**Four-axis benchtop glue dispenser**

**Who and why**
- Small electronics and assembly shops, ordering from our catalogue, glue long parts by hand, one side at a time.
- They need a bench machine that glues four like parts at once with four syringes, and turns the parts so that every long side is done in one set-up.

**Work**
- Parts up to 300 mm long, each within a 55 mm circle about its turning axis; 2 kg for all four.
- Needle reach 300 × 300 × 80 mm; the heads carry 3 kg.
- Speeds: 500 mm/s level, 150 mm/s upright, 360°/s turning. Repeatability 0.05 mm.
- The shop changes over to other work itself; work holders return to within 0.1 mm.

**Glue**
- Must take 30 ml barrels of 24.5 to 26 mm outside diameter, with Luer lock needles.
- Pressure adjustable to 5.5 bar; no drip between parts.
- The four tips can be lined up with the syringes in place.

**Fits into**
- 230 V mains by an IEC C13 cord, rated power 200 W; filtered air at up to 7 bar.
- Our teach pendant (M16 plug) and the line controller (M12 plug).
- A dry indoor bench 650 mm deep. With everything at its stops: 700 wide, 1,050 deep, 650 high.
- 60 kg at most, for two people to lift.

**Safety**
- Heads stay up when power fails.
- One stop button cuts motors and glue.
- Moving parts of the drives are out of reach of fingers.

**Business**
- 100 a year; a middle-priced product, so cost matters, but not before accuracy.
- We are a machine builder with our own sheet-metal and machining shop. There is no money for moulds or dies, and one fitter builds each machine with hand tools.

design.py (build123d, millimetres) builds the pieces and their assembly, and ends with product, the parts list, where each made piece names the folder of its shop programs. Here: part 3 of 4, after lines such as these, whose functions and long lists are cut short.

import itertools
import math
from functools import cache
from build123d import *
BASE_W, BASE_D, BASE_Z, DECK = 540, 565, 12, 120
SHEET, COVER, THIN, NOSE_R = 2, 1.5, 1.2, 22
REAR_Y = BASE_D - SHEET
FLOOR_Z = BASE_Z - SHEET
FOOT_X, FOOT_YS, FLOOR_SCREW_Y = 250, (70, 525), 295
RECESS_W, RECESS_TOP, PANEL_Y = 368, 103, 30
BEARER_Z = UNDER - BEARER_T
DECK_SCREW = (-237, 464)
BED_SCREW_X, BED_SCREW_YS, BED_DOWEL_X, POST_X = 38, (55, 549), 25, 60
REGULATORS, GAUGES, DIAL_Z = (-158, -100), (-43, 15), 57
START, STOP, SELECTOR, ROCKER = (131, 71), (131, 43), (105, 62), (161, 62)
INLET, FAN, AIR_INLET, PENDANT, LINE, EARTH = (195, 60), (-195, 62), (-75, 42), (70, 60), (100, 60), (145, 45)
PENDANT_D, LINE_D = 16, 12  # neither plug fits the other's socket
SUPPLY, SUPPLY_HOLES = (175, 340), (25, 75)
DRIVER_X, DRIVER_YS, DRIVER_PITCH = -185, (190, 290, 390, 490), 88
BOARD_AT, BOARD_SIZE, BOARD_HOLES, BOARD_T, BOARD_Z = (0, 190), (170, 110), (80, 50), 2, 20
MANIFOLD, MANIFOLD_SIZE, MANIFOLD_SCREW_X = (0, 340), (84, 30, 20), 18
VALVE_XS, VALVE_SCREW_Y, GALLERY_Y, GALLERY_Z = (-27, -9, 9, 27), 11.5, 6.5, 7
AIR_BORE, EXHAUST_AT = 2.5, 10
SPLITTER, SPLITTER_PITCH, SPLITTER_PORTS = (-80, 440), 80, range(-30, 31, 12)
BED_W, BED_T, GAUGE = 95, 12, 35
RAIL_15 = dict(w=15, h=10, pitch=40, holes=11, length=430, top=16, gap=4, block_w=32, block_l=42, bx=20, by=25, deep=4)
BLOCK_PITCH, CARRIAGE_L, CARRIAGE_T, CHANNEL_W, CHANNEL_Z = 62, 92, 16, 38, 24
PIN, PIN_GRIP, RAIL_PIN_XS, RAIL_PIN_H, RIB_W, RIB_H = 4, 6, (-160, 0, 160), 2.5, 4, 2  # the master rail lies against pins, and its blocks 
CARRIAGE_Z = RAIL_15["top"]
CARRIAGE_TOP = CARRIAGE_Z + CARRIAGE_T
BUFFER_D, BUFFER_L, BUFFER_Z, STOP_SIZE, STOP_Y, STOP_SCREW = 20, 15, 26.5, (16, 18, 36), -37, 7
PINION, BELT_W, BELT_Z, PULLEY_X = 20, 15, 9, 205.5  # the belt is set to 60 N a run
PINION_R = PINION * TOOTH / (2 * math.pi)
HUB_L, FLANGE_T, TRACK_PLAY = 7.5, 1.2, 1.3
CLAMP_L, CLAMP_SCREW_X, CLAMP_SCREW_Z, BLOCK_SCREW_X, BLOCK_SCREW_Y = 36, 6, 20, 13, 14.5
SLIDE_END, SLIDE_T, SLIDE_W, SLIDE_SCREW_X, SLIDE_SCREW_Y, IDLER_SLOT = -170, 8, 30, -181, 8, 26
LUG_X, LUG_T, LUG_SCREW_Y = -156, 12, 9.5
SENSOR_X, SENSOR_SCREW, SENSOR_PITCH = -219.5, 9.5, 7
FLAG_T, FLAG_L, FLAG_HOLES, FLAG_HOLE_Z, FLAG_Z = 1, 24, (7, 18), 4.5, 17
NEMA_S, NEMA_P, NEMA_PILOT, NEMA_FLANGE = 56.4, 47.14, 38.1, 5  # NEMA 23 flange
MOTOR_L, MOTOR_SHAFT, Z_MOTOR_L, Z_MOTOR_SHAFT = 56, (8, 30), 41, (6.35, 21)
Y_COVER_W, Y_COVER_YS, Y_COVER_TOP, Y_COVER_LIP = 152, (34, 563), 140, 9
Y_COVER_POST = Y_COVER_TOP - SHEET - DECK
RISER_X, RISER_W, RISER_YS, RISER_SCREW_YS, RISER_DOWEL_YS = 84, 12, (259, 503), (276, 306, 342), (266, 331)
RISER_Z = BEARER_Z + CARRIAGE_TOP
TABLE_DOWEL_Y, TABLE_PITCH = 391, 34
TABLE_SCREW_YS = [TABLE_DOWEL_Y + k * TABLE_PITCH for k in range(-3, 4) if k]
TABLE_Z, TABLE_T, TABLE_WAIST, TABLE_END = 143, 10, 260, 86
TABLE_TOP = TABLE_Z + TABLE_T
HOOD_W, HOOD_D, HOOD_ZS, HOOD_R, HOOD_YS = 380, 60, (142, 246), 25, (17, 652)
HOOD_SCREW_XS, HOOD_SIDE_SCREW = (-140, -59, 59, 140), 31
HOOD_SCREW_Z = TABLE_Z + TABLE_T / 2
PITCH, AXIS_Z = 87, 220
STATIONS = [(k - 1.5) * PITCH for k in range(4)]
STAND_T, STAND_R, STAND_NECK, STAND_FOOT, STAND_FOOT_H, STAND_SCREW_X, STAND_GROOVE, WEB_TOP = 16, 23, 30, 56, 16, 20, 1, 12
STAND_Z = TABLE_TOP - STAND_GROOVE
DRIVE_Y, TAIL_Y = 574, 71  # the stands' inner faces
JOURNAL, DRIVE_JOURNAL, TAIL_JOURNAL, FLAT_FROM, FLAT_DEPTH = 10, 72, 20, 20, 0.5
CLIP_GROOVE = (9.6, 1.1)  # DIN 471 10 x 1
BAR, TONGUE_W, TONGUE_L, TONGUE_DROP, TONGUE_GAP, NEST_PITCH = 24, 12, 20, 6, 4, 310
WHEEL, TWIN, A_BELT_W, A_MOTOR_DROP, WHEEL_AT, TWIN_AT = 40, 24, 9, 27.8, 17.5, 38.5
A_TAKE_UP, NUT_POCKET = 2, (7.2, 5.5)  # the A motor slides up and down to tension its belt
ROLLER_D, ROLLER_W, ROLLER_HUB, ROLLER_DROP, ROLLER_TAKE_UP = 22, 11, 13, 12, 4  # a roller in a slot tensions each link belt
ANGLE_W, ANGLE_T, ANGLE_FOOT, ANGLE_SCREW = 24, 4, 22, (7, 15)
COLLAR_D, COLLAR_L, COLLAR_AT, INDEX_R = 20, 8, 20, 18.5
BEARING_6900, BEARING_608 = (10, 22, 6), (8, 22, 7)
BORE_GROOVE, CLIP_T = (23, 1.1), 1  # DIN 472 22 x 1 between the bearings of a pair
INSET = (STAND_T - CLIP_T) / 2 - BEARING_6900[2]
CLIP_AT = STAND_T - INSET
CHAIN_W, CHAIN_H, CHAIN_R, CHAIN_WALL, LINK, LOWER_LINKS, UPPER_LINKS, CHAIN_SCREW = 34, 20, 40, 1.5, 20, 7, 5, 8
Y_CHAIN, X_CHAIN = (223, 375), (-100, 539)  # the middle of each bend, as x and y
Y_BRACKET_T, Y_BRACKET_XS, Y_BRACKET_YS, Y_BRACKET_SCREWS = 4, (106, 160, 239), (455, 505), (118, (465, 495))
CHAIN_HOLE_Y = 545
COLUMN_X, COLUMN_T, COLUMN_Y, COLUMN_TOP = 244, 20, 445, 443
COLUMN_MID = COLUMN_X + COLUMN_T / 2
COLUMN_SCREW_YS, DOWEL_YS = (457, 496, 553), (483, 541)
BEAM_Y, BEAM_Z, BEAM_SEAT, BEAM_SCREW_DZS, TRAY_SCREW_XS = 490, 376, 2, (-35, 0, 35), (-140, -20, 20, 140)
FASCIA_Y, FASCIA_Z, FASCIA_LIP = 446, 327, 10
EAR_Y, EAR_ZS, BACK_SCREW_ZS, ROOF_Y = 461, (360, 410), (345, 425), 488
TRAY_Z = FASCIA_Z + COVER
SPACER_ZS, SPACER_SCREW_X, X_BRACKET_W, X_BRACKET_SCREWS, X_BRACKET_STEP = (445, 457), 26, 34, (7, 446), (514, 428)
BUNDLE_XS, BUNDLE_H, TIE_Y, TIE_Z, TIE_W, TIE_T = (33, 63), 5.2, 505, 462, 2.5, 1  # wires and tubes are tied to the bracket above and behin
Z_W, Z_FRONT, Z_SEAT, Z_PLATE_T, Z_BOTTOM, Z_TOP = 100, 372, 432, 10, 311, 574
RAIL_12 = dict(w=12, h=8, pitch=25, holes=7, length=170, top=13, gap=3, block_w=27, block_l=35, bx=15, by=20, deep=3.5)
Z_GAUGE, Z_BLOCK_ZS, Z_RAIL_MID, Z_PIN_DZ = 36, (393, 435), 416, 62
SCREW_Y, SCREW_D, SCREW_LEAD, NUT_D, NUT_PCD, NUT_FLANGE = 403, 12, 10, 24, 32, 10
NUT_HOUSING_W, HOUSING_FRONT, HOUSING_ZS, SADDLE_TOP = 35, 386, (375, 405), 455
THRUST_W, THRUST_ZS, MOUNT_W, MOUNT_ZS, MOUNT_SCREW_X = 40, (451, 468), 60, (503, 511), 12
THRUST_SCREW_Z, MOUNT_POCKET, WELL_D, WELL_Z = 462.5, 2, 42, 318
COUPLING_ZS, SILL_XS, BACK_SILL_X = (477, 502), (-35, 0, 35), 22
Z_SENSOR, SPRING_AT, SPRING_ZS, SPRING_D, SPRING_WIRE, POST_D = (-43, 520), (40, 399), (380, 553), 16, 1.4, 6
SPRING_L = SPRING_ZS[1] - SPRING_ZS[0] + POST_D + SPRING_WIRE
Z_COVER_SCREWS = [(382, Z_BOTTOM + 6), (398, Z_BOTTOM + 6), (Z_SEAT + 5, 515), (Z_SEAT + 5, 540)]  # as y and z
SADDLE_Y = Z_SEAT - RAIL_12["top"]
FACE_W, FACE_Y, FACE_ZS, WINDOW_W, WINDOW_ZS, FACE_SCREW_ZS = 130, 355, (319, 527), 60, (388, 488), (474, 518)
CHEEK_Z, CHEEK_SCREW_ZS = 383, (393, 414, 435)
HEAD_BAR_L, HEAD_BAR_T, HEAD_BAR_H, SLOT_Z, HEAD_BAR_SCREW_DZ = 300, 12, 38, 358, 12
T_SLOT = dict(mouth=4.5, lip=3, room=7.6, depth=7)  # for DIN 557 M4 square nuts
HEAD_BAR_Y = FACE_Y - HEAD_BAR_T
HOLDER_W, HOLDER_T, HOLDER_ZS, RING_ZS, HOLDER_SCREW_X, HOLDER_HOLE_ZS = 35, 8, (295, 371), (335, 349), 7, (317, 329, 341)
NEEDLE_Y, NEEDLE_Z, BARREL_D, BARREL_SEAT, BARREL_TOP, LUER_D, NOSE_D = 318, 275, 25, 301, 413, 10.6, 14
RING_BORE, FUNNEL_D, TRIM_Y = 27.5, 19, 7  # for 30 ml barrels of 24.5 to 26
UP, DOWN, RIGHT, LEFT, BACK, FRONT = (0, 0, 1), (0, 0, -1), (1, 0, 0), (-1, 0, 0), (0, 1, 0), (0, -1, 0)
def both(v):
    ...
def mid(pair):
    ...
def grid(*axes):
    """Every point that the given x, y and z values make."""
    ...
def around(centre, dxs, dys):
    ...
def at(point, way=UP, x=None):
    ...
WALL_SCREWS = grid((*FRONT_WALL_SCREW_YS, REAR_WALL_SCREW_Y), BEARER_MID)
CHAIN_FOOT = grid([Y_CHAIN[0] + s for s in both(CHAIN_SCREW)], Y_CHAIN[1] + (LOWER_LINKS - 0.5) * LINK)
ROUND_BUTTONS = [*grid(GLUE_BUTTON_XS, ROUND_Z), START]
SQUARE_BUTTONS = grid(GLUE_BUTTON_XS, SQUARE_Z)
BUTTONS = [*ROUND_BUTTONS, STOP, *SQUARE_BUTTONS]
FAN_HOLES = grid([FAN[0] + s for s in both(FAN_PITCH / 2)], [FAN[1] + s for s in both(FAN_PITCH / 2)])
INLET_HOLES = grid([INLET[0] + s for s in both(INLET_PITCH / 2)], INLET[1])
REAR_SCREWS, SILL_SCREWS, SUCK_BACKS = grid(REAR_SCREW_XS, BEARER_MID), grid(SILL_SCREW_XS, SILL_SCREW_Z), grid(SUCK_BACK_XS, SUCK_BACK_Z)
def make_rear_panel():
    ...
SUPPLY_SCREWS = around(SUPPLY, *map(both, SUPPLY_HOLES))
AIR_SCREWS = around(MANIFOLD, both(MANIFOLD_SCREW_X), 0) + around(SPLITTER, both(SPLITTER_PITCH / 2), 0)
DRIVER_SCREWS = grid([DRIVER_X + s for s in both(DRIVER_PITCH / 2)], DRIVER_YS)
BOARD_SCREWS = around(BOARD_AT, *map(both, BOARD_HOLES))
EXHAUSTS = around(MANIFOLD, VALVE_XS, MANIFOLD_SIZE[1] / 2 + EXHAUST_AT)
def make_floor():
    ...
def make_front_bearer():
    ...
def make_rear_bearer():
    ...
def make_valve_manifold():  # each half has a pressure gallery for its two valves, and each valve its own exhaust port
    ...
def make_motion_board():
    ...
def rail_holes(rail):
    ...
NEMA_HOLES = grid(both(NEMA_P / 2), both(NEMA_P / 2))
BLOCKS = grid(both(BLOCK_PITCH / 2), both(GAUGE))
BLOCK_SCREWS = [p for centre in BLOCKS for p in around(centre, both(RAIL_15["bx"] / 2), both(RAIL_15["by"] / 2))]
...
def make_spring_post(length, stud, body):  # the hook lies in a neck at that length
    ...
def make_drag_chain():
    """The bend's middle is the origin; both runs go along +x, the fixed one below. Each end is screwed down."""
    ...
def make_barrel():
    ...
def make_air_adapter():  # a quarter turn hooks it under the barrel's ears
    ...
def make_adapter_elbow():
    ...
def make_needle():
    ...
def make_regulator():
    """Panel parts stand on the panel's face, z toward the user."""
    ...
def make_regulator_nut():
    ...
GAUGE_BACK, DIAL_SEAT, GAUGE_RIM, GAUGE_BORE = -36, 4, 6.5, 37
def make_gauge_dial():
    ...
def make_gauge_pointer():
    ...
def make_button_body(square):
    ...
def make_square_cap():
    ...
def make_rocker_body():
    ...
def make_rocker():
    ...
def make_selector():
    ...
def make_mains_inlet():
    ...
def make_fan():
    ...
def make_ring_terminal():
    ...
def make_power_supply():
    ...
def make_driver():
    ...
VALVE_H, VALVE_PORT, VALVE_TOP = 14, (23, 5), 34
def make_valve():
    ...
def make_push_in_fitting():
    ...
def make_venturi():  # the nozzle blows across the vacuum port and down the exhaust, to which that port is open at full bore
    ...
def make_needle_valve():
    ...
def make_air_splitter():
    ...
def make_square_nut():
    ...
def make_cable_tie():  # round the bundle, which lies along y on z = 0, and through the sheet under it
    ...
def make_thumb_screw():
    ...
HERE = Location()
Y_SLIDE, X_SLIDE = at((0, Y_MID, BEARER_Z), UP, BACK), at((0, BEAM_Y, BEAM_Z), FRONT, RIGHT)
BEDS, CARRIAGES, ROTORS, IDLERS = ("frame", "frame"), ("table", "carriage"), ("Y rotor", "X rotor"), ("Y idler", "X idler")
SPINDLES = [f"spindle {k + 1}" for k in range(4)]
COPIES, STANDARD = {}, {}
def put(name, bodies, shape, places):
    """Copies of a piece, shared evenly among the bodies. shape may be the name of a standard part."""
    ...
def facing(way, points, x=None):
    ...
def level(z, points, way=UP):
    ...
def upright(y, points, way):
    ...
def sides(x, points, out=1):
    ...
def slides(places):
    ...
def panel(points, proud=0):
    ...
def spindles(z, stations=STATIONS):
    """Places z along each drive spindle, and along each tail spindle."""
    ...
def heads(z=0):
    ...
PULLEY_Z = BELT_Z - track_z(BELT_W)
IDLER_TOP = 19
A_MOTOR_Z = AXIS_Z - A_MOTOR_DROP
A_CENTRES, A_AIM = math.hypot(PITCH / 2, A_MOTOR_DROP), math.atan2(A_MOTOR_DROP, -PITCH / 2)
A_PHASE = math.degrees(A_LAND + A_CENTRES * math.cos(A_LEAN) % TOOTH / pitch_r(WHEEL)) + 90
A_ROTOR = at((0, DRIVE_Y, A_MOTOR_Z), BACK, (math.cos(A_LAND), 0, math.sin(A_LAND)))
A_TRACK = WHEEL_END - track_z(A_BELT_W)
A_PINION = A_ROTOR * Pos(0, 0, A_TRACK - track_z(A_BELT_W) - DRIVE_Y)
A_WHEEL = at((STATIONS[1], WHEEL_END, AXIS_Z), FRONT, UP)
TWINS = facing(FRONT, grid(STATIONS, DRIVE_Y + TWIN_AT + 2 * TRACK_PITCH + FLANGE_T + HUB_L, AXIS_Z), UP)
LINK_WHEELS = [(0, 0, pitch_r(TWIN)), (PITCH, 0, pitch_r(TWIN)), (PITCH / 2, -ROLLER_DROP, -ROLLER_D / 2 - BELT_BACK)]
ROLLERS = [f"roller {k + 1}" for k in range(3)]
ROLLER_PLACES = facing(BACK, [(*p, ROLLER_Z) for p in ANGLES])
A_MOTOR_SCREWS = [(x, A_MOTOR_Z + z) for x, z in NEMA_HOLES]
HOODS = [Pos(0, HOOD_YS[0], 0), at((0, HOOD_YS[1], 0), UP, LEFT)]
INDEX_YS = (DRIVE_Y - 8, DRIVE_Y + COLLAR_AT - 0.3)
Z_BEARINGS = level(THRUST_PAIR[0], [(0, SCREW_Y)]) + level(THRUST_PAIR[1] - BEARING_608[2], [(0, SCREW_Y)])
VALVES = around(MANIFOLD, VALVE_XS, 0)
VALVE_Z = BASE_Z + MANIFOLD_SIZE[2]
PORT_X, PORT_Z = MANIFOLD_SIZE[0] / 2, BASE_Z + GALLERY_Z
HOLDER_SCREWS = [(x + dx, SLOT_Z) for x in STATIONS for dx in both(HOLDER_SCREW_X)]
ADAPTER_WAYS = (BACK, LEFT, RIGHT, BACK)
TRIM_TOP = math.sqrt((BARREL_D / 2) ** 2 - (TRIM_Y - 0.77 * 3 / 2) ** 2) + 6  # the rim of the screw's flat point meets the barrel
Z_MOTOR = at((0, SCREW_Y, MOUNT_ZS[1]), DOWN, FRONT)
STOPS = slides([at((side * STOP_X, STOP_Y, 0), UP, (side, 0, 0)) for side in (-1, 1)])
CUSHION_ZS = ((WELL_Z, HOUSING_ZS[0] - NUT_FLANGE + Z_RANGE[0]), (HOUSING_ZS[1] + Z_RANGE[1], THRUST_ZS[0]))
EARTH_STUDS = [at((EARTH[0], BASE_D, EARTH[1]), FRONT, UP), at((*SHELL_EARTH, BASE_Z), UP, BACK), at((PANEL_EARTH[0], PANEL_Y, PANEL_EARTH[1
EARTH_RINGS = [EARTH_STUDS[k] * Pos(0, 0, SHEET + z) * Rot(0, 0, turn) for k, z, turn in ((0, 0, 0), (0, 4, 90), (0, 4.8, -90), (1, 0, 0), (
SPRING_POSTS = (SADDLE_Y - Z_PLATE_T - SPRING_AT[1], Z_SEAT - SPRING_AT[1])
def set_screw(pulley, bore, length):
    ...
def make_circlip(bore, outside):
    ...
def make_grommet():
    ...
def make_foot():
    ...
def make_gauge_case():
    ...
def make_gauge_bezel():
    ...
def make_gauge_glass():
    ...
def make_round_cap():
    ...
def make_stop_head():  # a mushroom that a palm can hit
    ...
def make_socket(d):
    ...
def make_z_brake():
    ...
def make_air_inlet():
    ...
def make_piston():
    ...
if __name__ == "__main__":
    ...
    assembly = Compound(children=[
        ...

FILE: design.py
        *put("Regulator", "frame", make_regulator(), panel(grid(REGULATORS, DIAL_Z))),  # Regulator
        *put("Regulator nut", "frame", make_regulator_nut(), panel(grid(REGULATORS, DIAL_Z))),  # Regulator nut
        *put("Gauge case", "frame", make_gauge_case(), panel(grid(GAUGES, DIAL_Z))),  # Gauge case
        *put("Gauge dial", "frame", make_gauge_dial(), panel(grid(GAUGES, DIAL_Z))),  # Gauge dial
        *put("Gauge pointer", "frame", make_gauge_pointer(), [p * Rot(0, 0, 135) for p in panel(grid(GAUGES, DIAL_Z))]),  # Gauge pointer
        *put("Gauge glass", "frame", make_gauge_glass(), panel(grid(GAUGES, DIAL_Z))),  # Gauge glass
        *put("Gauge bezel", "frame", make_gauge_bezel(), panel(grid(GAUGES, DIAL_Z))),  # Gauge bezel
        *put("Round button", "frame", make_button_body(False), panel(ROUND_BUTTONS)),  # Round button
        *put("Green cap", "frame", make_round_cap(), panel(ROUND_BUTTONS)),  # Green cap
        *put("Stop button", "frame", make_button_body(False), panel([STOP])),  # Stop button
        *put("Red cap", "frame", make_stop_head(), panel([STOP])),  # Red cap
        *put("Square button", "frame", make_button_body(True), panel(SQUARE_BUTTONS)),  # Square button
        *put("Square cap", "frame", make_square_cap(), panel(SQUARE_BUTTONS)),  # Square cap
        *put("Button nut", "frame", ring_nut(16, 19, (0, 3)), upright(PANEL_Y + SHEET, BUTTONS, BACK)),  # Button nut
        *put("Program selector", "frame", make_selector(), panel([SELECTOR])),  # Program selector
        *put("Mains switch", "frame", make_rocker_body(), panel([ROCKER])),  # Mains switch
        *put("Mains rocker", "frame", make_rocker(), panel([ROCKER])),  # Mains rocker
        *put("Front bearer", "frame", make_front_bearer(), [HERE]),  # Front bearer
        *put("Rear bearer", "frame", make_rear_bearer(), [HERE]),  # Rear bearer
        *put("Wall screw", "frame", "ISO7380 M5x12", sides(BASE_W / 2, WALL_SCREWS)),  # Wall screw
        *put("Deck screw", "frame", "ISO7380 M4x10", level(DECK, [DECK_SCREW])),  # Deck screw
        *put("Bed dowel", "frame", "ISO2338 6x20", level(BEARER_Z + 12, grid(both(BED_DOWEL_X), BED_SCREW_YS[1]), DOWN)),  # Bed dowel
        *put("Column dowel", "frame", "ISO2338 6x20", level(DECK - 12, grid(both(COLUMN_MID), DOWEL_YS))),  # Column dowel
        *put("Grommet", "frame", make_grommet(), level(DECK, [(Y_CHAIN[0], CHAIN_HOLE_Y)])),  # Grommet
        *put("Rear panel", "frame", make_rear_panel(), [HERE]),  # Rear panel
        *put("Rear screw", "frame", "ISO7380 M4x8", upright(BASE_D, REAR_SCREWS + SILL_SCREWS, BACK)),  # Rear screw
        *put("Mains inlet", "frame", make_mains_inlet(), upright(BASE_D, [INLET], BACK)),  # Mains inlet
        *put("Inlet screw", "frame", "ISO7380 M3x10", upright(BASE_D + 3, INLET_HOLES, BACK)),  # Inlet screw
        *put("Inlet nut", "frame", "ISO10511 M3", upright(REAR_Y, INLET_HOLES, FRONT)),  # Inlet nut
        *put("Fan", "frame", make_fan(), upright(REAR_Y, [FAN], FRONT)),  # Fan
        *put("Fan screw", "frame", "ISO4762 M4x35", upright(BASE_D, FAN_HOLES, BACK)),  # Fan screw
        *put("Fan nut", "frame", "ISO10511 M4", upright(REAR_Y - 25, FAN_HOLES, FRONT)),  # Fan nut
        *put("Pendant socket", "frame", make_socket(PENDANT_D), upright(BASE_D, [PENDANT], BACK)),  # Pendant socket
        *put("Pendant nut", "frame", ring_nut(PENDANT_D, 19, (0, 3)), upright(REAR_Y, [PENDANT], FRONT)),  # Pendant nut
        *put("Line socket", "frame", make_socket(LINE_D), upright(BASE_D, [LINE], BACK)),  # Line socket
        *put("Line nut", "frame", ring_nut(LINE_D, 15, (0, 3)), upright(REAR_Y, [LINE], FRONT)),  # Line nut
        *put("Air inlet", "frame", make_air_inlet(), upright(BASE_D, [AIR_INLET], BACK)),  # Air inlet
        *put("Air inlet nut", "frame", ring_nut(14, 17, (0, 4)), upright(REAR_Y, [AIR_INLET], FRONT)),  # Air inlet nut
        *put("Suck-back valve", "frame", make_needle_valve(), upright(BASE_D, SUCK_BACKS, BACK)),  # Suck-back valve
        *put("Suck-back nut", "frame", ring_nut(10, 13, (0, 3)), upright(BASE_D, SUCK_BACKS, BACK)),  # Suck-back nut
        *put("Earth stud", "frame", "STUD M4x16", EARTH_STUDS[:1]),  # Earth stud
        *put("Bonding stud", "frame", "STUD M4x10", EARTH_STUDS[1:]),  # Bonding stud
        *put("Earth terminal", "frame", make_ring_terminal(), EARTH_RINGS),  # Earth terminal
        *put("Earth nut", "frame", "ISO4032 M4", [EARTH_RINGS[0] * Pos(0, 0, 0.8)]),  # Earth nut
        *put("Bonding nut", "frame", "ISO10511 M4", [EARTH_RINGS[k] * Pos(0, 0, 0.8) for k in (2, 4, 5)]),  # Bonding nut
        *put("Floor", "frame", make_floor(), [HERE]),  # Floor
        *put("Sill nut", "frame", "CLINCH M4", upright(REAR_Y - SHEET, SILL_SCREWS, FRONT)),  # Sill nut
        *put("Driver nut", "frame", "CLINCH M4", level(FLOOR_Z, DRIVER_SCREWS, DOWN)),  # Driver nut
        *put("Board standoff", "frame", "STANDOFF M3x10", level(FLOOR_Z, BOARD_SCREWS)),  # Board standoff
        *put("Foot", "frame", make_foot(), level(0, grid(both(FOOT_X), FOOT_YS))),  # Foot
        *put("Foot screw", "frame", "ISO7380 M5x12", level(FLOOR_Z / 2, grid(both(FOOT_X), FOOT_YS), DOWN)),  # Foot screw
        *put("Floor screw", "frame", "ISO7380 M5x8", level(FLOOR_Z, grid(both(FOOT_X), FLOOR_SCREW_Y), DOWN)),  # Floor screw
        *put("Power supply", "frame", make_power_supply(), level(BASE_Z, [SUPPLY])),  # Power supply
        *put("Supply screw", "frame", "ISO7380 M4x6", level(FLOOR_Z, SUPPLY_SCREWS, DOWN)),  # Supply screw
        *put("Stepper driver", "frame", make_driver(), level(BASE_Z, grid(DRIVER_X, DRIVER_YS))),  # Stepper driver
        *put("Driver screw", "frame", "ISO7380 M4x8", level(BASE_Z + 4, DRIVER_SCREWS)),  # Driver screw
        *put("Motion board", "frame", make_motion_board(), level(BOARD_Z, [BOARD_AT])),  # Motion board
        *put("Board screw", "frame", "ISO7380 M3x6", level(BOARD_Z + BOARD_T, BOARD_SCREWS)),  # Board screw
        *put("Valve manifold", "frame", make_valve_manifold(), level(BASE_Z, [MANIFOLD])),  # Valve manifold
        *put("Glue valve", "frame", make_valve(), level(VALVE_Z, VALVES)),  # Glue valve
        *put("Valve screw", "frame", "ISO4762 M3x20", level(VALVE_Z + VALVE_H, around(MANIFOLD, VALVE_XS, both(VALVE_SCREW_Y)))),  # Valve screw
        *put("Manifold fitting", "frame", make_push_in_fitting(), sides(PORT_X, [(MANIFOLD[1] - GALLERY_Y, PORT_Z)])),  # Manifold fitting
        *put("Venturi", "frame", make_venturi(), facing(BACK, [(x, y - EXHAUST_AT, PORT_Z) for x, y in EXHAUSTS], DOWN)),  # Venturi
        *put("Air splitter", "frame", make_air_splitter(), level(BASE_Z, [SPLITTER])),  # Air splitter
        *put("Air screw", "frame", "ISO7380 M4x10", level(FLOOR_Z, AIR_SCREWS, DOWN)),  # Air screw

        *put("Y bed", "frame", make_y_bed(), [Y_SLIDE]),  # Y bed
        *put("Bed screw", "frame", "ISO4762 M6x25", level(BEARER_Z - BED_T, grid(both(BED_SCREW_X), BED_SCREW_YS), DOWN)),  # Bed screw
        *put("Beam", "frame", make_beam(), [X_SLIDE]),  # Beam
        *put("Rail pin", BEDS, "ISO2338 4x10", slides(level(RAIL_PIN_H - 10, RAIL_PINS))),  # Rail pin
        *put("Rail", BEDS, make_rail(RAIL_15), slides(level(0, grid(0, both(GAUGE))))),  # Rail
        *put("Rail screw", BEDS, "ISO4762 M3x12", slides(level(RAIL_15["h"] - 4.5, grid(rail_holes(RAIL_15), both(GAUGE))))),  # Rail screw
        *put("Rail block", CARRIAGES, make_rail_block(RAIL_15), slides(level(0, BLOCKS))),  # Rail block
        *put("Stop block", BEDS, make_stop_block(), STOPS),  # Stop block
        *put("Stop screw", BEDS, "ISO4762 M6x20", slides(level(-BED_T, STOP_SCREWS, DOWN))),  # Stop screw
        *put("Buffer", BEDS, make_buffer(), [p * at((0, 0, BUFFER_Z), LEFT) for p in STOPS]),  # Buffer
        *put("Home sensor", (*BEDS, "carriage"), make_slot_sensor(), slides([at((SENSOR_X, GAUGE, 0), UP, LEFT)]) + [at((Z_SENSOR[0], Z_SEAT, Z_SENSOR[1]), FRONT, UP)]),  # Home sensor
        *put("Sensor screw", (*BEDS, "carriage"), "ISO4762 M3x10", slides(level(4, SENSOR_SCREWS)) + upright(Z_SEAT - 4, Z_SENSOR_SCREWS, FRONT)),  # Sensor screw
        *put("Home flag", (*CARRIAGES, "head"), make_home_flag(), slides([at((-CARRIAGE_L / 2, GAUGE, FLAG_Z), UP, LEFT)]) + [at((Z_SENSOR[0], Z_FLAG_Y, SADDLE_TOP), FRONT, UP)]),  # Home flag
        *put("Flag screw", (*CARRIAGES, "head"), "ISO7380 M3x6", slides([Pos(-FLAG_T, 0, 0) * p for p in facing(LEFT, FLAG_SCREWS)]) + [Pos(0, 0, FLAG_T) * p for p in facing(UP, Z_FLAG_SCREWS)]),  # Flag screw
        *put("Motor", (*BEDS, "table"), make_motor(MOTOR_L, MOTOR_SHAFT), slides([Pos(PULLEY_X, 0, -BED_T)]) + upright(DRIVE_Y, [(0, A_MOTOR_Z)], BACK)),  # Motor
        *put("Motor shaft", (*ROTORS, "A rotor"), make_motor_shaft(MOTOR_SHAFT), slides([Pos(PULLEY_X, 0, -BED_T)]) + [A_ROTOR]),  # Motor shaft
        *put("Motor screw", (*BEDS, "carriage"), "ISO4762 M5x12", [p * at((*q, -NEMA_FLANGE), DOWN) for p in [*slides([Pos(PULLEY_X, 0, -BED_T)]), Z_MOTOR] for q in NEMA_HOLES]),  # Motor screw
        *put("Drive pulley", ROTORS, make_pulley(PINION, BELT_W, MOTOR_SHAFT[0], 16), slides([Pos(PULLEY_X, 0, PULLEY_Z)])),  # Drive pulley
        *put("Pulley screw", (*ROTORS, "A rotor"), "ISO4026 M4x4", [set_screw(p, MOTOR_SHAFT[0], 4) for p in [*slides([Pos(PULLEY_X, 0, PULLEY_Z)]), A_PINION]]),  # Pulley screw
        *put("Idler slide", BEDS, make_idler_slide(), slides([HERE])),  # Idler slide
        *put("Slide screw", BEDS, "ISO4762 M4x16", slides(level(-BED_T - SLIDE_T, grid(SLIDE_SCREW_X, both(SLIDE_SCREW_Y)), DOWN))),  # Slide screw
        *put("Tension lug", BEDS, make_tension_lug(), slides([HERE])),  # Tension lug
        *put("Lug screw", BEDS, "ISO4762 M4x20", slides(level(-BED_T - LUG_T, grid(LUG_X, both(LUG_SCREW_Y)), DOWN))),  # Lug screw
        *put("Tension screw", BEDS, "ISO4762 M4x25", slides([at((SLIDE_END + 25, 0, -BED_T - SLIDE_T / 2), RIGHT)])),  # Tension screw
        *put("Idler hub", BEDS, ring(5, 8, (-1, IDLER_TOP)), slides([Pos(-PULLEY_X, 0, 0)])),  # Idler hub
        *put("Idler wheel", IDLERS, make_idler_wheel(), slides([Pos(-PULLEY_X, 0, PULLEY_Z)])),  # Idler wheel
        *put("Idler screw", BEDS, "ISO7380 M5x30", slides([Pos(-PULLEY_X, 0, IDLER_TOP)])),  # Idler screw
        *put("Long belt", BEDS, make_belt([(0, 0, PINION_R), (2 * PULLEY_X, 0, PINION_R)], BELT_W), slides([Pos(-PULLEY_X, 0, BELT_Z)])),  # Long belt
        *put("Belt block", CARRIAGES, make_belt_block(), slides([HERE])),  # Belt block
        *put("Belt jaw", CARRIAGES, make_belt_jaw(), slides([HERE])),  # Belt jaw
        *put("Jaw screw", CARRIAGES, "ISO4762 M3x12", slides(facing(FRONT, grid(both(CLAMP_SCREW_X), JAW_BACK, CLAMP_SCREW_Z)))),  # Jaw screw
        *put("Y carriage", "table", make_y_carriage(), [Y_SLIDE]),  # Y carriage
        *put("X carriage", "carriage", make_x_carriage(), [X_SLIDE]),  # X carriage

        *put("Carriage screw", CARRIAGES, "ISO4762 M3x16", slides(level(CARRIAGE_TOP - 3.5, BLOCK_SCREWS))),  # Carriage screw
        *put("Belt block screw", CARRIAGES, "ISO4762 M3x12", slides(level(CARRIAGE_TOP - 3.5, grid(both(BLOCK_SCREW_X), BLOCK_SCREW_Y)))),  # Belt block screw

        *put("Y cover", "frame", make_y_cover(), [HERE]),  # Y cover
        *put("Cover standoff", "frame", make_cover_standoff(), level(DECK, grid(both(POST_X), BED_SCREW_YS))),  # Cover standoff
        *put("Y cover screw", "frame", "ISO10642 M3x6", level(Y_COVER_TOP, grid(both(POST_X), BED_SCREW_YS))),  # Y cover screw
        *put("Riser", "table", make_riser(), level(0, grid(both(RISER_X), 0))),  # Riser
        *put("Riser screw", "table", "ISO4762 M4x16", level(TABLE_Z - 4.5, grid(both(RISER_X), RISER_SCREW_YS))),  # Riser screw
        *put("Riser dowel", "table", "ISO2338 4x12", level(RISER_Z - PIN_GRIP, grid(both(RISER_X), RISER_DOWEL_YS))),  # Riser dowel
        *put("Table dowel", "table", "ISO2338 4x12", level(TABLE_Z - PIN_GRIP, grid(both(RISER_X), TABLE_DOWEL_Y))),  # Table dowel
        *put("Stand dowel", "table", "ISO2338 4x12", level(STAND_Z - PIN_GRIP, STAND_DOWELS)),  # Stand dowel
        *put("Table", "table", make_table(), [HERE]),  # Table
        *put("Table screw", "table", "ISO10642 M4x20", level(TABLE_TOP, grid(both(RISER_X), TABLE_SCREW_YS))),  # Table screw
        *put("Spindle stand", "table", make_spindle_stand(), upright(TAIL_Y, grid(STATIONS, AXIS_Z), FRONT) + upright(DRIVE_Y + STAND_T, grid(STATIONS[::3], AXIS_Z), FRONT)),  # Spindle stand
        *put("Motor stand", "table", make_motor_stand(), upright(DRIVE_Y + STAND_T, [(0, AXIS_Z)], FRONT)),  # Motor stand
        *put("Stand screw", "table", "ISO4762 M5x12", level(TABLE_Z + 5.5, STAND_SCREWS, DOWN)),  # Stand screw
        *put("Chuck bearing outer", "table", bearing_ring(BEARING_6900, True), spindles(INSET)),  # Chuck bearing outer
        *put("Chuck bearing inner", SPINDLES, bearing_ring(BEARING_6900, False), spindles(INSET)),  # Chuck bearing inner
        *put("Bearing spacer", SPINDLES, ring(10.1, 14, (0, CLIP_T)), spindles((STAND_T - CLIP_T) / 2)),  # Bearing spacer
        *put("End bearing outer", "table", bearing_ring(BEARING_6900, True), spindles(CLIP_AT - BEARING_6900[2])),  # End bearing outer
        *put("End bearing inner", SPINDLES, bearing_ring(BEARING_6900, False), spindles(CLIP_AT - BEARING_6900[2])),  # End bearing inner
        *put("Drive spindle", SPINDLES, make_drive_spindle(), spindles(0)[::2]),  # Drive spindle
        *put("Tail spindle", SPINDLES, make_tail_spindle(), spindles(0)[1::2]),  # Tail spindle
        *put("Circlip", SPINDLES, make_circlip(CLIP_GROOVE[0], 14), spindles(CLIP_AT)),  # Circlip
        *put("Bore circlip", ["table"] * 8 + ["carriage"], make_circlip(18.5, BORE_GROOVE[0]), spindles((STAND_T - CLIP_T) / 2) + level(mid(THRUST_ZS) - CLIP_T / 2, [(0, SCREW_Y)])),  # Bore circlip
        *put("Work bar", SPINDLES, make_work_bar(), level(AXIS_Z, grid(STATIONS, 0))),  # Work bar
        *put("Bar screw", SPINDLES, "ISO7380 M4x25", level(AXIS_Z + BAR / 2, grid(STATIONS, BAR_SCREW_YS))),  # Bar screw
        *put("Bar dowel", SPINDLES, "ISO2338 4x12", level(AXIS_Z - TONGUE_DROP - PIN_GRIP, grid(STATIONS, BAR_DOWEL_YS[1]))),  # Bar dowel
        *put("A motor screw", "table", "ISO4762 M4x20", upright(DRIVE_Y - NEMA_FLANGE, A_MOTOR_SCREWS, FRONT)),  # A motor screw
        *put("A motor nut", "table", make_square_nut(), upright(DRIVE_Y + STAND_T - NUT_POCKET[1], A_MOTOR_SCREWS, BACK)),  # A motor nut
        *put("A pinion", "A rotor", make_pulley(PINION, A_BELT_W, MOTOR_SHAFT[0], 16), [A_PINION]),  # A pinion
        *put("A wheel", SPINDLES[1], make_pulley(WHEEL, A_BELT_W, JOURNAL, 28, phase=A_PHASE), [A_WHEEL]),  # A wheel
        *put("Wheel screw", SPINDLES[1], "ISO4026 M4x8", [set_screw(A_WHEEL, JOURNAL, 8)]),  # Wheel screw
        *put("A belt", "table", make_belt([(0, 0, PINION_R), (A_CENTRES, 0, pitch_r(WHEEL))], A_BELT_W), [at((0, A_TRACK, A_MOTOR_Z), FRONT, (math.cos(A_AIM), 0, math.sin(A_AIM)))]),  # A belt
        *put("Twin pulley", SPINDLES, make_twin_pulley(), TWINS),  # Twin pulley
        *put("Twin screw", SPINDLES, "ISO4762 M3x10", [p * at(TWIN_SCREW, RIGHT) for p in TWINS]),  # Twin screw
        *put("Link belt", "table", make_belt(LINK_WHEELS, A_BELT_W), facing(FRONT, [(*p, AXIS_Z) for p in LINKS], RIGHT)),  # Link belt
        *put("Roller angle", "table", make_roller_angle(), level(TABLE_TOP, ANGLES)),  # Roller angle
        *put("Angle screw", "table", "ISO7380 M4x12", level(TABLE_TOP + ANGLE_T, ANGLE_SCREWS)),  # Angle screw
        *put("Roller hub", "table", ring(5, 8, (0, ROLLER_HUB)), ROLLER_PLACES),  # Roller hub
        *put("Roller", ROLLERS, ring(8.2, ROLLER_D, [ROLLER_HUB / 2 + s for s in both(ROLLER_W / 2)]), ROLLER_PLACES),  # Roller
        *put("Roller screw", "table", "ISO7380 M5x25", [p * Pos(0, 0, ROLLER_HUB) for p in ROLLER_PLACES]),  # Roller screw
        *put("Roller nut", "table", "ISO10511 M5", [p * at((0, 0, -ANGLE_T), DOWN) for p in ROLLER_PLACES]),  # Roller nut
        *put("Index collar", SPINDLES[2], make_index_collar(), spindles(COLLAR_AT, STATIONS[2:3])[:1]),  # Index collar
        *put("Index screw", SPINDLES[2], "ISO4762 M4x12", [at((STATIONS[2], DRIVE_Y + COLLAR_AT + COLLAR_L / 2, AXIS_Z + JOURNAL / 2 - FLAT_DEPTH + 12), UP)]),  # Index screw
        *put("Index sensor", "table", make_plain([(0, 0), (5, 0), (5, INDEX_YS[1] - INDEX_YS[0]), (0, INDEX_YS[1] - INDEX_YS[0])]), upright(INDEX_YS[0], [(STATIONS[2], AXIS_Z - INDEX_R)], BACK)),  # Index sensor
        *put("Index sensor nut", "table", "ISO4035 M5x0.5", upright(DRIVE_Y + STAND_T, [(STATIONS[2], AXIS_Z - INDEX_R)], BACK)),  # Index sensor nut
        *put("Belt guard", "table", make_belt_guard(), [HERE]),  # Belt guard
        *put("Guard screw", "table", "ISO7380 M4x8", level(TABLE_TOP + THIN, GUARD_SCREWS)),  # Guard screw
        *put("Hood wrap", "table", make_hood_wrap(), HOODS),  # Hood wrap
        *put("Hood face", "table", make_hood_face(), HOODS),  # Hood face
        *put("Hood screw", "table", "ISO7380 M3x8", [h * p for h in HOODS for p in upright(0, grid(HOOD_SCREW_XS, HOOD_SCREW_Z), FRONT) + sides(HOOD_W / 2, [(HOOD_SIDE_SCREW, HOOD_SCREW_Z)])]),  # Hood screw
        *put("Table chain bracket", "table", make_table_chain_bracket(), [HERE]),  # Table chain bracket
        *put("Bracket nut", CARRIAGES, "CLINCH M4", level(Y_CHAIN_SEAT - Y_BRACKET_T, CHAIN_HEAD, DOWN) + level(X_CHAIN_SEAT - SHEET, X_CHAIN_HEAD, DOWN)),  # Bracket nut
        *put("Bracket screw", CARRIAGES, "ISO7380 M4x10", level(TABLE_Z - Y_BRACKET_T, grid(*Y_BRACKET_SCREWS), DOWN) + upright(BEAM_Y - CARRIAGE_Z + SHEET, grid(both(X_BRACKET_SCREWS[0]), X_BRACKET_SCREWS[1]), BACK)),  # Bracket screw
        *put("Drag chain", "frame", make_drag_chain(), [at((*Y_CHAIN, DECK + CHAIN_R + CHAIN_H / 2), RIGHT, BACK), at((*X_CHAIN, TRAY_Z + CHAIN_R + CHAIN_H / 2), FRONT, RIGHT)]),  # Drag chain
        *put("Chain foot screw", "frame", "ISO7380 M4x12", level(DECK + CHAIN_WALL, CHAIN_FOOT)),  # Chain foot screw
        *put("Chain head screw", "table", "ISO7380 M4x8", level(Y_CHAIN_SEAT + CHAIN_WALL, CHAIN_HEAD)),  # Chain head screw
        *put("Chain screw", ("frame", "carriage"), "ISO7380 M4x6", level(TRAY_Z + CHAIN_WALL, X_CHAIN_FOOT) + level(X_CHAIN_SEAT + CHAIN_WALL, X_CHAIN_HEAD)),  # Chain screw

        *put("Left column", "frame", make_left_column(), [HERE]),  # Left column
        *put("Right column", "frame", make_right_column(), [HERE]),  # Right column
        *put("Column screw", "frame", "ISO4762 M8x40", level(BEARER_Z, grid(both(COLUMN_MID), COLUMN_SCREW_YS), DOWN)),  # Column screw
        *put("Beam screw", "frame", "ISO4762 M6x22", sides(COLUMN_X + COLUMN_T - 6, grid(BEAM_Y + BED_T / 2, [BEAM_Z + dz for dz in BEAM_SCREW_DZS]))),  # Beam screw
        *put("Duct cover", "frame", make_duct_cover(), [HERE]),  # Duct cover
        *put("Duct screw", "frame", "ISO7380 M3x8", facing(LEFT, [(COLUMN_X - COVER, *p) for p in DUCT_SCREWS])),  # Duct screw
        *put("Beam fascia", "frame", make_beam_fascia(), [HERE]),  # Beam fascia
        *put("Fascia nut", "frame", "CLINCH M4", sides(COLUMN_X - COVER, grid(EAR_Y, EAR_ZS), -1)),  # Fascia nut
        *put("Fascia screw", "frame", "ISO4762 M4x20", sides(COLUMN_X + COLUMN_T - 5, grid(EAR_Y, EAR_ZS))),  # Fascia screw
        *put("Beam cover", "frame", make_beam_cover(), [HERE]),  # Beam cover
        *put("Tray nut", "frame", "CLINCH M4", level(FASCIA_Z, X_CHAIN_FOOT, DOWN)),  # Tray nut
        *put("Beam cover screw", "frame", "ISO7380 M4x8", upright(BASE_D + COVER, grid(both(COLUMN_MID), BACK_SCREW_ZS), BACK) + level(FASCIA_Z, TRAY_SCREWS, DOWN)),  # Beam cover screw
        *put("Carriage chain bracket", "carriage", make_carriage_chain_bracket(), [HERE]),  # Carriage chain bracket
        *put("Cable tie", "carriage", make_cable_tie(), [Pos(0, TIE_Y, X_BRACKET_STEP[1] + SHEET), at((0, BEAM_Y - CARRIAGE_Z + SHEET, TIE_Z), BACK, RIGHT)]),  # Cable tie

        *put("Top spacer", "carriage", make_top_spacer(), [HERE]),  # Top spacer
        *put("Spacer screw", "carriage", "ISO4762 M5x40", upright(BEAM_Y - CARRIAGE_Z, grid(both(SPACER_SCREW_X), mid(SPACER_ZS)), BACK)),  # Spacer screw
        *put("Z back plate", "carriage", make_z_back_plate(), [HERE]),  # Z back plate
        *put("Z bottom plate", "carriage", make_z_bottom_plate(), [HERE]),  # Z bottom plate
        *put("Back plate screw", "carriage", "ISO4762 M4x20", level(Z_BOTTOM, grid(both(BACK_SILL_X), SILL_YS[0]), DOWN)),  # Back plate screw
        *put("Bottom plate screw", "carriage", "ISO4762 M4x20", level(Z_BOTTOM, grid(SILL_XS, SILL_YS[1]), DOWN)),  # Bottom plate screw
        *put("Z rail pin", "carriage", "ISO2338 4x10", upright(Z_SEAT - RAIL_PIN_H + 10, Z_RAIL_PINS, FRONT)),  # Z rail pin
        *put("Z rail", "carriage", make_rail(RAIL_12), facing(FRONT, grid(both(Z_GAUGE), Z_SEAT, Z_RAIL_MID), UP)),  # Z rail
        *put("Z rail screw", "carriage", "ISO4762 M3x10", upright(Z_SEAT - RAIL_12["h"] + 4.5, Z_RAIL_SCREWS, FRONT)),  # Z rail screw
        *put("Z block", "head", make_rail_block(RAIL_12), facing(FRONT, [(x, Z_SEAT, z) for x, z in Z_BLOCKS], UP)),  # Z block
        *put("Z saddle", "head", make_z_saddle(), [HERE]),  # Z saddle
        *put("Saddle screw", "head", "ISO4762 M3x10", upright(SADDLE_Y - Z_PLATE_T + 3, Z_BLOCK_SCREWS, FRONT)),  # Saddle screw
        *put("Ball screw", "Z rotor", make_ball_screw(), level(0, [(0, SCREW_Y)])),  # Ball screw
        *put("Ball nut", "head", make_ball_nut(), level(HOUSING_ZS[0], [(0, SCREW_Y)])),  # Ball nut
        *put("Ball nut screw", "head", "ISO4762 M4x20", level(HOUSING_ZS[0] - NUT_FLANGE, NUT_SCREWS, DOWN)),  # Ball nut screw
        *put("Thrust block", "carriage", make_thrust_block(), [HERE]),  # Thrust block
        *put("Thrust block screw", "carriage", "ISO4762 M5x20", upright(Z_BACK, grid(both(MOUNT_SCREW_X), THRUST_SCREW_Z), BACK)),  # Thrust block screw
        *put("Thrust bearing outer", "carriage", bearing_ring(BEARING_608, True), Z_BEARINGS),  # Thrust bearing outer
        *put("Thrust bearing inner", "Z rotor", bearing_ring(BEARING_608, False), Z_BEARINGS),  # Thrust bearing inner
        *put("Shim ring", "Z rotor", ring(8.1, 12, (0, 1)), level(THRUST_PAIR[1], [(0, SCREW_Y)])),  # Shim ring
        *put("Lock nut", "Z rotor", "ISO4035 M8x1", facing(UP, grid(0, SCREW_Y, (THRUST_PAIR[1] + 1, THRUST_PAIR[1] + 5)))),  # Lock nut
        *put("Lower cushion", "carriage", ring(14, 24, CUSHION_ZS[0]), level(0, [(0, SCREW_Y)])),  # Lower cushion
        *put("Upper cushion", "carriage", ring(14, 30, CUSHION_ZS[1]), level(0, [(0, SCREW_Y)])),  # Upper cushion
        *put("Coupling", "Z rotor", make_coupling(), level(0, [(0, SCREW_Y)])),  # Coupling
        *put("Coupling screw", "Z rotor", "ISO4026 M4x6", [at((0, SCREW_Y - r - 6, z), FRONT) for r, z in zip((3 - FLAT_DEPTH, Z_MOTOR_SHAFT[0] / 2 - FLAT_DEPTH), COUPLING_SCREW_ZS)]),  # Coupling screw
        *put("Z motor plate", "carriage", make_z_motor_plate(), [HERE]),  # Z motor plate
        *put("Motor plate screw", "carriage", "ISO4762 M4x16", upright(Z_BACK, grid(both(MOUNT_SCREW_X), mid(MOUNT_ZS)), BACK)),  # Motor plate screw
        *put("Z motor", "carriage", make_motor(Z_MOTOR_L, Z_MOTOR_SHAFT), [Z_MOTOR]),  # Z motor
        *put("Z brake", "carriage", make_z_brake(), [Z_MOTOR]),  # Z brake
        *put("Z motor shaft", "Z rotor", make_motor_shaft(Z_MOTOR_SHAFT), [Z_MOTOR]),  # Z motor shaft
        *put("Lower spring post", "head", make_spring_post(SPRING_POSTS[0], 4, 8), upright(SADDLE_Y - Z_PLATE_T, [(SPRING_AT[0], SPRING_ZS[0])], FRONT)),  # Lower spring post
        *put("Upper spring post", "carriage", make_spring_post(SPRING_POSTS[1], 6, 10), upright(Z_SEAT, [(SPRING_AT[0], SPRING_ZS[1])], FRONT)),  # Upper spring post
        *put("Balance spring", "carriage", make_balance_spring(), level(mid(SPRING_ZS) - SPRING_L / 2, [SPRING_AT])),  # Balance spring
        *put("Z cover wrap", "carriage", make_z_cover_wrap(), [HERE]),  # Z cover wrap
        *put("Z cover face", "carriage", make_z_cover_face(), [HERE]),  # Z cover face
        *put("Z cover screw", "carriage", "ISO7380 M3x6", level(Z_TOP, CAP_SCREWS) + sides(Z_COVER_X, Z_COVER_SCREWS)),  # Z cover screw

        *put("Left cheek", "head", make_left_cheek(), [HERE]),  # Left cheek
        *put("Right cheek", "head", make_right_cheek(), [HERE]),  # Right cheek
        *put("Cheek screw", "head", "ISO4762 M4x12", sides(FACE_W / 2 - 4.5, grid(SADDLE_Y - Z_PLATE_T / 2, CHEEK_SCREW_ZS))),  # Cheek screw
        *put("Face plate", "head", make_face_plate(), [HERE]),  # Face plate
        *put("Face screw", "head", "ISO4762 M4x20", facing(FRONT, FACE_SCREWS)),  # Face screw
        *put("Head bar", "head", make_head_bar(), [Pos(0, HEAD_BAR_Y, SLOT_Z)]),  # Head bar
        *put("Head bar screw", "head", "ISO4762 M4x16", upright(HEAD_BAR_Y + 4.5, HEAD_BAR_SCREWS, FRONT)),  # Head bar screw
        *put("Slot nut", "head", make_square_nut(), upright(HEAD_BAR_Y + T_SLOT["lip"], HOLDER_SCREWS, BACK)),  # Slot nut
        *put("Head holder", "head", make_head_holder(), heads()),  # Head holder
        *put("Holder screw", "head", "ISO7380 M4x14", upright(HEAD_BAR_Y - HOLDER_T, HOLDER_SCREWS, FRONT)),  # Holder screw
        *put("Trim screw", "head", "ISO4026 M3x6", [at((x - math.copysign(TRIM_TOP, x), NEEDLE_Y + y, mid(RING_ZS)), (-x, 0, 0)) for x in STATIONS for y in both(TRIM_Y)]),  # Trim screw
        *put("Barrel", "head", make_barrel(), heads()),  # Barrel
        *put("Piston", "head", make_piston(), heads()),  # Piston
        *put("Air adapter", "head", make_air_adapter(), heads()),  # Air adapter
        *put("Adapter elbow", "head", make_adapter_elbow(), [at((x, NEEDLE_Y, 0), UP, way) for x, way in zip(STATIONS, ADAPTER_WAYS)]),  # Adapter elbow
        *put("Needle", "head", make_needle(), heads()),  # Needle
        *put("Thumb screw", "head", make_thumb_screw(), [at((x + math.copysign(BARREL_D / 2 + 10, x), NEEDLE_Y, mid(RING_ZS)), (x, 0, 0)) for x in STATIONS]),  # Thumb screw
    ])

    # ------------------------------------------------------------ pieces
    def made(material, finish, *names):
        return {n: {"folder": n.lower().replace(" ", "_"), "material": material, "finish": finish} for n in names}

    def bought(name, material, finish, grams, *threads, **more):
        return {"bought": name, "material": material, "finish": finish, "grams": grams, **({"threads": list(threads)} if threads else {}), **more}

    def thread(male, d, pitch, z0, z1, x=0, y=0):
        return {"male": male, "d": d, "pitch": pitch, "from": [x, y, z0], "to": [x, y, z1]}

    def guide(rail, name, piece, grams):
        holes = [thread(False, 3, 0.5, z, z - rail["deep"], x, y) for x, y, z in block_holes(rail)]
        return {piece[0]: bought(name, "bearing steel", "ground steel", grams[0]), piece[1]: bought(name, "bearing steel", "ground steel", grams[1], *holes)}

    def pulley(name, bore, hub, grams):
        return bought("timing pulley HTD 3M, " + name, "aluminium 6061", "aluminium", grams, {"male": False, "d": 4, "pitch": 0.7, "from": [bore / 2, 0, HUB_L / 2], "to": [hub / 2, 0, HUB_L / 2]})

    def belt(length, width, grams):
        return bought(f"timing belt round-tooth 3 mm, {width} wide, endless, {length} long", "rubber", "black rubber", grams, flexible=True)

    def button(name, piece, cap, colour, cap_grams=1):
        name = f"panel push button 16 mm, {name}, 24 V 3 A"
        return {piece: bought(name, "PA6", "black plastic", 6, thread(True, 16, 1, 0, -15)), cap: bought(name, "PC", colour + " plastic", cap_grams)}

    MOTOR = "NEMA stepper motor 23, 56 x 56, D shaft 8 x 30, 1.2 N m, 2.8 A, for belt drive: 200 N radial at 20 mm"
    BRAKE_MOTOR = "NEMA stepper motor 23, 56 x 41, D shaft 6.35, 0.55 N m, 2 A, with slim spring-applied brake 0.5 N m, 24 V 7 W"
    ROLLER = "plain belt idler 22 x 11 on two sealed ball bearings, bore 5"
    BALL_SCREW, IDLER = "ball screw and nut 12 x 10, thread 136 long, 3.9 kN", "toothed idler HTD 3M, 20 teeth, 15 mm belt, on two sealed ball bearings, bore 5"
    GAUGE_NAME, ROCKER_NAME = "panel pressure gauge 40, 0 to 10 bar, 4 mm push-in", "snap-in mains rocker switch with lamp, two poles, 230 V 16 A, for a 22 x 28.5 opening"
    SYRINGE = "dispensing syringe 30 ml with piston and air adapter, 7 bar"
    WHITE, BLUE, GREEN = "#f2f2f4 paint", "#6c97e8 paint", "#22b06a"
    pieces = {
        **made("steel DC01", WHITE, "Deck", "Left wall", "Right wall", "Side hatch", "Recess liner", "Rear panel", "Y cover", "Duct cover", "Beam fascia", "Beam cover", "Z cover wrap", "Z cover face"),
        **made("steel DC01", BLUE, "Hood wrap", "Hood face", "Belt guard"),
        **made("steel DC01", "#3a7cc0 paint", "Control panel"),
        **made("steel DC01", "zinc steel", "Floor", "Home flag", "Table chain bracket", "Carriage chain bracket", "Roller angle"),
        **made("aluminium 6061-T6", "aluminium", "Front bearer", "Rear bearer", "Valve manifold", "Y bed", "Beam", "Y carriage", "X carriage", "Belt block", "Belt jaw", "Stop block", "Idler slide", "Tension lug", "Riser", "Table",
               "Spindle stand", "Motor stand", "Work bar", "Left column", "Right column", "Top spacer", "Z back plate", "Z bottom plate", "Thrust block", "Z motor plate", "Z saddle",
               "Left cheek", "Right cheek", "Face plate", "Head bar", "Head holder", "Index collar"),
        **made("stainless steel 303", "stainless steel", "Drive spindle", "Tail spindle"),
        **made("spring steel", "zinc steel", "Balance spring"),
        **made("FR4", "green", "Motion board"),
        **STANDARD,
        **{n: {**STANDARD[n], "finish": "zinc steel"} for n in ("Table screw", "Bar screw", "Hood screw", "Wall screw", "Deck screw", "Hatch screw", "Rear screw", "Duct screw", "Beam cover screw", "Z cover screw", "Head bar screw")},
        **{f"{n} bearing {r}": bought("deep groove ball bearing 6900-2Z C3, 10 x 22 x 6", "bearing steel", "ground steel", grams) for n in ("Chuck", "End") for r, grams in (("outer", 6.5), ("inner", 3))},
        **{f"Thrust bearing {r}": {"bought": "BEARING 608"} for r in ("outer", "inner")},
        **guide(RAIL_15, "profile rail and carriage miniature 15, standard, 430 long, 4.61 kN", ("Rail", "Rail block"), (456, 59)),
        **guide(RAIL_12, "profile rail and carriage miniature 12, standard, 170 long, 2.84 kN", ("Z rail", "Z block"), (108, 34)),
        "Motor": bought(MOTOR, "laminated steel", "aluminium", 680),
        "Motor shaft": bought(MOTOR, "stainless steel 303", "ground steel", 15),
        "Z motor": bought(BRAKE_MOTOR, "laminated steel", "aluminium", 460),
        "Z brake": bought(BRAKE_MOTOR, "mild steel S235", "zinc steel", 190),
        "Z motor shaft": bought(BRAKE_MOTOR, "stainless steel 303", "ground steel", 8),
        "Drive pulley": pulley("20 teeth, 15 mm belt, bore 8", 8, 16, 13),
        "A pinion": pulley("20 teeth, 9 mm belt, bore 8", 8, 16, 10),
        "A wheel": pulley("40 teeth, 9 mm belt, bore 10", JOURNAL, 28, 45),
        "Twin pulley": bought("timing pulley HTD 3M, 24 teeth, two tracks for 9 mm belts, clamping hub, bore 10", "aluminium 6061", "aluminium", 27,
                              {"male": False, "d": 3, "pitch": 0.5, "from": [-TWIN_SLIT / 2, *TWIN_SCREW[1:]], "to": [-8.5, *TWIN_SCREW[1:]]}),
        "Roller": bought(ROLLER, "aluminium 6061", "aluminium", 10),
        "Roller hub": bought(ROLLER, "bearing steel", "ground steel", 3),
        "Idler wheel": bought(IDLER, "aluminium 6061", "aluminium", 11),
        "Idler hub": bought(IDLER, "bearing steel", "ground steel", 5),
        "Long belt": belt(882, BELT_W, 32),
        "A belt": belt(195, A_BELT_W, 4),
        "Link belt": belt(249, A_BELT_W, 5),
        "Ball screw": bought(BALL_SCREW, "bearing steel", "bright steel", 130, thread(True, 8, 1, *SCREW_LOCK)),
        "Ball nut": bought(BALL_SCREW, "bearing steel", "grey steel", 137),
        "Coupling": bought("flexible shaft coupling 20 x 25, bores 6 and 6.35, 1 N m", "aluminium 7075", "aluminium", 18,
                           *[{"male": False, "d": 4, "pitch": 0.7, "from": [0, -10, z], "to": [0, -3.2, z]} for z in COUPLING_SCREW_ZS]),
        "Shim ring": bought("shim washer 8 x 12 x 1", "spring steel", "bright steel", 0.5),
        "Bearing spacer": bought("shim washer 10 x 14 x 1", "spring steel", "bright steel", 0.6),
        "Cable tie": bought("cable tie 2.5 x 100, nylon, 80 N", "PA6", "white plastic", 0.3, flexible=True),
        "Circlip": bought("external retaining ring DIN 471 for a 10 shaft", "spring steel", "blackened steel", 0.5, flexible=True),
        "Bore circlip": bought("internal retaining ring DIN 472 for a 22 bore", "spring steel", "blackened steel", 1.1, flexible=True),
        "Lower spring post": bought("spring anchor post M4, 8 x 21.5, neck 6", "stainless steel 303", "stainless steel", 7, thread(True, 4, 0.7, 0, -8)),
        "Upper spring post": bought("spring anchor post M6, 10 x 44.5, neck 6", "stainless steel 303", "stainless steel", 22, thread(True, 6, 1, 0, -8)),
        "Buffer": bought("rubber stop buffer 20 x 15 on a steel plate, one stud M6 x 16", "rubber NBR", "black rubber", 13, thread(True, 6, 1, 0, -STOP_SIZE[0])),
        "Lower cushion": bought("damping washer 24 x 14 x 6, 90 Shore A", "rubber NBR", "black rubber", 2.2),
        "Upper cushion": bought("damping washer 30 x 14 x 3, 90 Shore A", "rubber NBR", "black rubber", 2),
        "Cover standoff": bought("male-female hexagon standoff M3 x 18 + 6, 5.5 across flats", "brass", "brass", 3.8, thread(True, 3, 0.5, 0, -6), thread(False, 3, 0.5, Y_COVER_POST, Y_COVER_POST - 6)),
        "Foot": bought("rubber foot 30 x 10 with steel washer, for M5", "rubber", "black rubber", 8),
        "Grommet": bought("rubber grommet for a 14 mm hole, 14 x 10, 2 mm panel", "rubber", "black rubber", 1, flexible=True),
        "Home sensor": bought("slotted optical sensor, 5 mm slot, 24 V 15 mA, NPN", "PBT", "black plastic", 3),
        "Index sensor": bought("inductive sensor M5 x 0.5, 1.5 mm, 24 V 10 mA, NPN", "stainless steel", "stainless steel", 3, thread(True, 5, 0.5, 0, INDEX_YS[1] - INDEX_YS[0])),
        "Drag chain": bought("drag chain 17 x 31 inside, bend radius 40, 18 links, end brackets with tie combs", "PA6", "black plastic", 45, flexible=True),  # stiff links on pins
        "Barrel": bought(SYRINGE, "PP", "clear", 11, thread(False, 7.8, 2.5, BARREL_SEAT - 9, BARREL_SEAT - 3)),
        "Piston": bought(SYRINGE, "HDPE", "white plastic", 2),
        "Air adapter": bought(SYRINGE, "acetal (POM)", "white plastic", 11),
        "Adapter elbow": bought(SYRINGE, "acetal (POM)", "white plastic", 0.7),
        "Needle": bought("dispensing needle 18 gauge, Luer lock", "PP", "#e0b4aa plastic", 0.4, thread(True, 7.8, 2.5, BARREL_SEAT - 9, BARREL_SEAT - 3)),
        "Thumb screw": bought("knurled thumb screw M3 x 10, with collar, head 12 x 7.5", "stainless steel", "stainless steel", 3.6, thread(True, 3, 0.5, 0, -10)),
        **dict.fromkeys(("Slot nut", "A motor nut"), bought("square nut DIN 557 M4", "steel", "zinc steel", 0.9, thread(False, 4, 0.7, 0, 3.2))),
        "Regulator": bought("panel air regulator, 10 bar in, 0.2 to 5.5 bar out, 4 mm push-in", "zinc and POM", "black plastic", 160, thread(True, 28, 1, 0, 9)),
        "Regulator nut": bought("regulator panel nut M28 x 1", "acetal (POM)", "black plastic", 4, thread(False, 28, 1, 0, 7)),
        "Gauge case": bought(GAUGE_NAME, "ABS", "black plastic", 45, thread(True, 40, 1, 0, DIAL_SEAT)),
        "Gauge dial": bought(GAUGE_NAME, "aluminium", "white paint", 1.5),
        "Gauge pointer": bought(GAUGE_NAME, "aluminium", "black paint", 0.1),
        "Gauge bezel": bought("gauge cover ring M40 x 1", "brass", "chrome", 15, thread(False, 40, 1, 0, DIAL_SEAT)),
        "Gauge glass": bought("gauge glass 40 x 1", "glass", "clear", 3),
        **button("round, green, momentary", "Round button", "Green cap", GREEN),
        **button("red mushroom head 30, latching, turn to release, two normally closed contacts", "Stop button", "Red cap", "#c8304a", 9),
        **button("square, green, latching", "Square button", "Square cap", GREEN),
        "Button nut": bought("push button nut M16 x 1", "PA6", "black plastic", 0.4, thread(False, 16, 1, 0, 3)),
        "Program selector": bought("pushwheel switch, two BCD digits, snap-in, 24 V 0.1 A", "ABS", "black plastic", 10),
        "Mains switch": bought(ROCKER_NAME, "PA6", "black plastic", 12),
        "Mains rocker": bought(ROCKER_NAME, "PC", "#b02030 plastic", 1.5),
        "Mains inlet": bought("IEC appliance inlet C14, 10 A 250 V, with 3.15 A fuse, screwed", "PA6", "black plastic", 20),
        "Fan": bought("axial fan 60 x 60 x 25, 24 V 2 W, 38 m3/h", "PBT", "black plastic", 55),
        "Pendant socket": bought("round signal socket M16 x 1, front mounted, five pins, 30 V 2 A", "zinc", "nickel", 14, thread(True, PENDANT_D, 1, 0, -12)),
        "Pendant nut": bought("connector nut M16 x 1", "brass", "nickel", 2.5, thread(False, PENDANT_D, 1, 0, 3)),
        "Line socket": bought("round signal socket M12 x 1, front mounted, four pins, 30 V 2 A", "zinc", "nickel", 8, thread(True, LINE_D, 1, 0, -12)),
        "Line nut": bought("connector nut M12 x 1", "brass", "nickel", 1.8, thread(False, LINE_D, 1, 0, 3)),
        "Air inlet": bought("push-in bulkhead union M14 x 1, 8 to 6 mm tube, 10 bar", "brass", "nickel", 25, thread(True, 14, 1, 0, -20)),
        "Air inlet nut": bought("bulkhead nut M14 x 1", "brass", "nickel", 3, thread(False, 14, 1, 0, 4)),
        "Earth terminal": bought("crimp ring terminal M4, 0.5-1.5 mm2", "copper", "tin", 0.8),
        "Power supply": bought("cased switch-mode power supply, 230 V in, 24 V 8.8 A out, 200 W", "aluminium", "aluminium", 660, *[thread(False, 4, 0.7, 0, 5, *p) for p in grid(*map(both, SUPPLY_HOLES))]),
        "Stepper driver": bought("microstepping driver 20 to 40 V, 3 A, 96 x 60 x 25", "aluminium", "black paint", 180),
        "Glue valve": bought("solenoid valve 3/2, manifold mount with gasket, 24 V 2.5 W, 7 bar, 4 mm push-in", "PBT", "black plastic", 35),

        "Manifold fitting": bought("round push-in air connector with M5 stud and gasket, for 4 mm tube, 10 bar", "brass", "nickel", 6, thread(True, 5, 0.8, 0, -4)),
        "Venturi": bought("vacuum ejector, swivelling M5 vacuum port with gasket, open 2.5 exhaust, 4 mm push-in, 7 bar", "aluminium", "aluminium", 8, thread(True, 5, 0.8, 0, -4)),
        "Suck-back valve": bought("panel needle valve M10 x 1 with friction knob, 4 mm push-in, 10 bar", "brass and PBT", "nickel", 22, thread(True, 10, 1, 0, 5)),
        "Suck-back nut": bought("panel nut M10 x 1", "brass", "nickel", 1.7, thread(False, 10, 1, 0, 3)),
        "Air splitter": bought("push-in distributor, one 6 mm to six 4 mm tubes, 10 bar", "PBT", "black plastic", 34, *[thread(False, 4, 0.7, 0, 10, x) for x in both(SPLITTER_PITCH / 2)]),
    }

    # ------------------------------------------------------------ order of assembly
    def every(*names, share=(0, 1)):
        """The copies of these pieces; share (k, n) takes the k-th of n equal parts of each."""
        k, n = share
        return [c[0] for name in names for c in COPIES[name][k * len(COPIES[name]) // n:(k + 1) * len(COPIES[name]) // n]]

    PLACE = {c[0]: c[2] for copies in COPIES.values() for c in copies}

    def step(copies, way=None, travel=60):
        copies = every(copies) if copies in list(COPIES) else [copies] if isinstance(copies, str) else copies
        return [{"put": copies, **({"from": list(way), "travel": travel} if way else {})}]

    def axial(copies, travel=45, way=1):
        """Steps that bring each copy in along its own z."""
        ways = {}
        for c in every(copies) if isinstance(copies, str) else copies:
            ways.setdefault(tuple(round(way * v, 4) + 0 for v in Plane(PLACE[c]).z_dir), []).append(c)
        return [s for w, copies in ways.items() for s in step(copies, w, travel)]

    def group(name, steps, way=None, travel=60):
        return [{"group": name, "steps": steps}] + step(["@" + name], way, travel)

    def wound(copies):  # an endless belt is looped over its wheels while they stand closer together
        return [{"put": [c], "in_place": "wound"} for c in copies]

    def pairs(*names, share=(0, 1)):
        return [list(p) for p in zip(*[every(n, share=share) for n in names])]

    def slide_steps(k, bed, out, along):
        """Rails, blocks, motor, idler and belt of the Y (0) or X (1) slide."""
        two, three, back = (k, 2), (k, 3), [-v for v in out]
        motor = step(every("Motor", "Motor shaft", share=three)) + axial(every("Drive pulley", share=two)) + axial(every("Pulley screw", share=three))
        return [*step(bed), *axial(every("Rail pin", share=two)), *step(every("Rail", share=two), out), *axial(every("Rail screw", share=two)),
                *step(every("Rail block", share=two)[:2], [-v for v in along], 220), *step(every("Rail block", share=two)[2:], along, 220),
                *[s for n in ("Stop block", "Stop screw", "Buffer") for s in axial(every(n, share=two))], *[s for n in ("Home sensor", "Sensor screw") for s in axial(every(n, share=three))],
                *group(bed + " motor", motor, back), *axial(every("Motor screw", share=three), 70),
                *step(every("Idler slide", share=two), back), *axial(every("Slide screw", share=two)), *step(every("Tension lug", share=two), back), *axial(every("Lug screw", share=two)),
                *step(every("Idler hub", "Idler wheel", share=two), out), *axial(every("Idler screw", share=two)),
                *wound(every("Long belt", share=two)), *axial(every("Tension screw", share=two)), *step(every("Belt block", share=two), out), *step(every("Belt jaw", share=two), out), *axial(every("Jaw screw", share=two), 14)]

    def carriage_steps(k, carriage, out, along):
        flag = step(carriage) + step(every("Home flag", share=(k, 3)), [-v for v in along]) + axial(every("Flag screw", share=(k, 3)))
        return group(carriage + " with flag", flag, out) + axial(every("Carriage screw", "Belt block screw", share=(k, 2)))
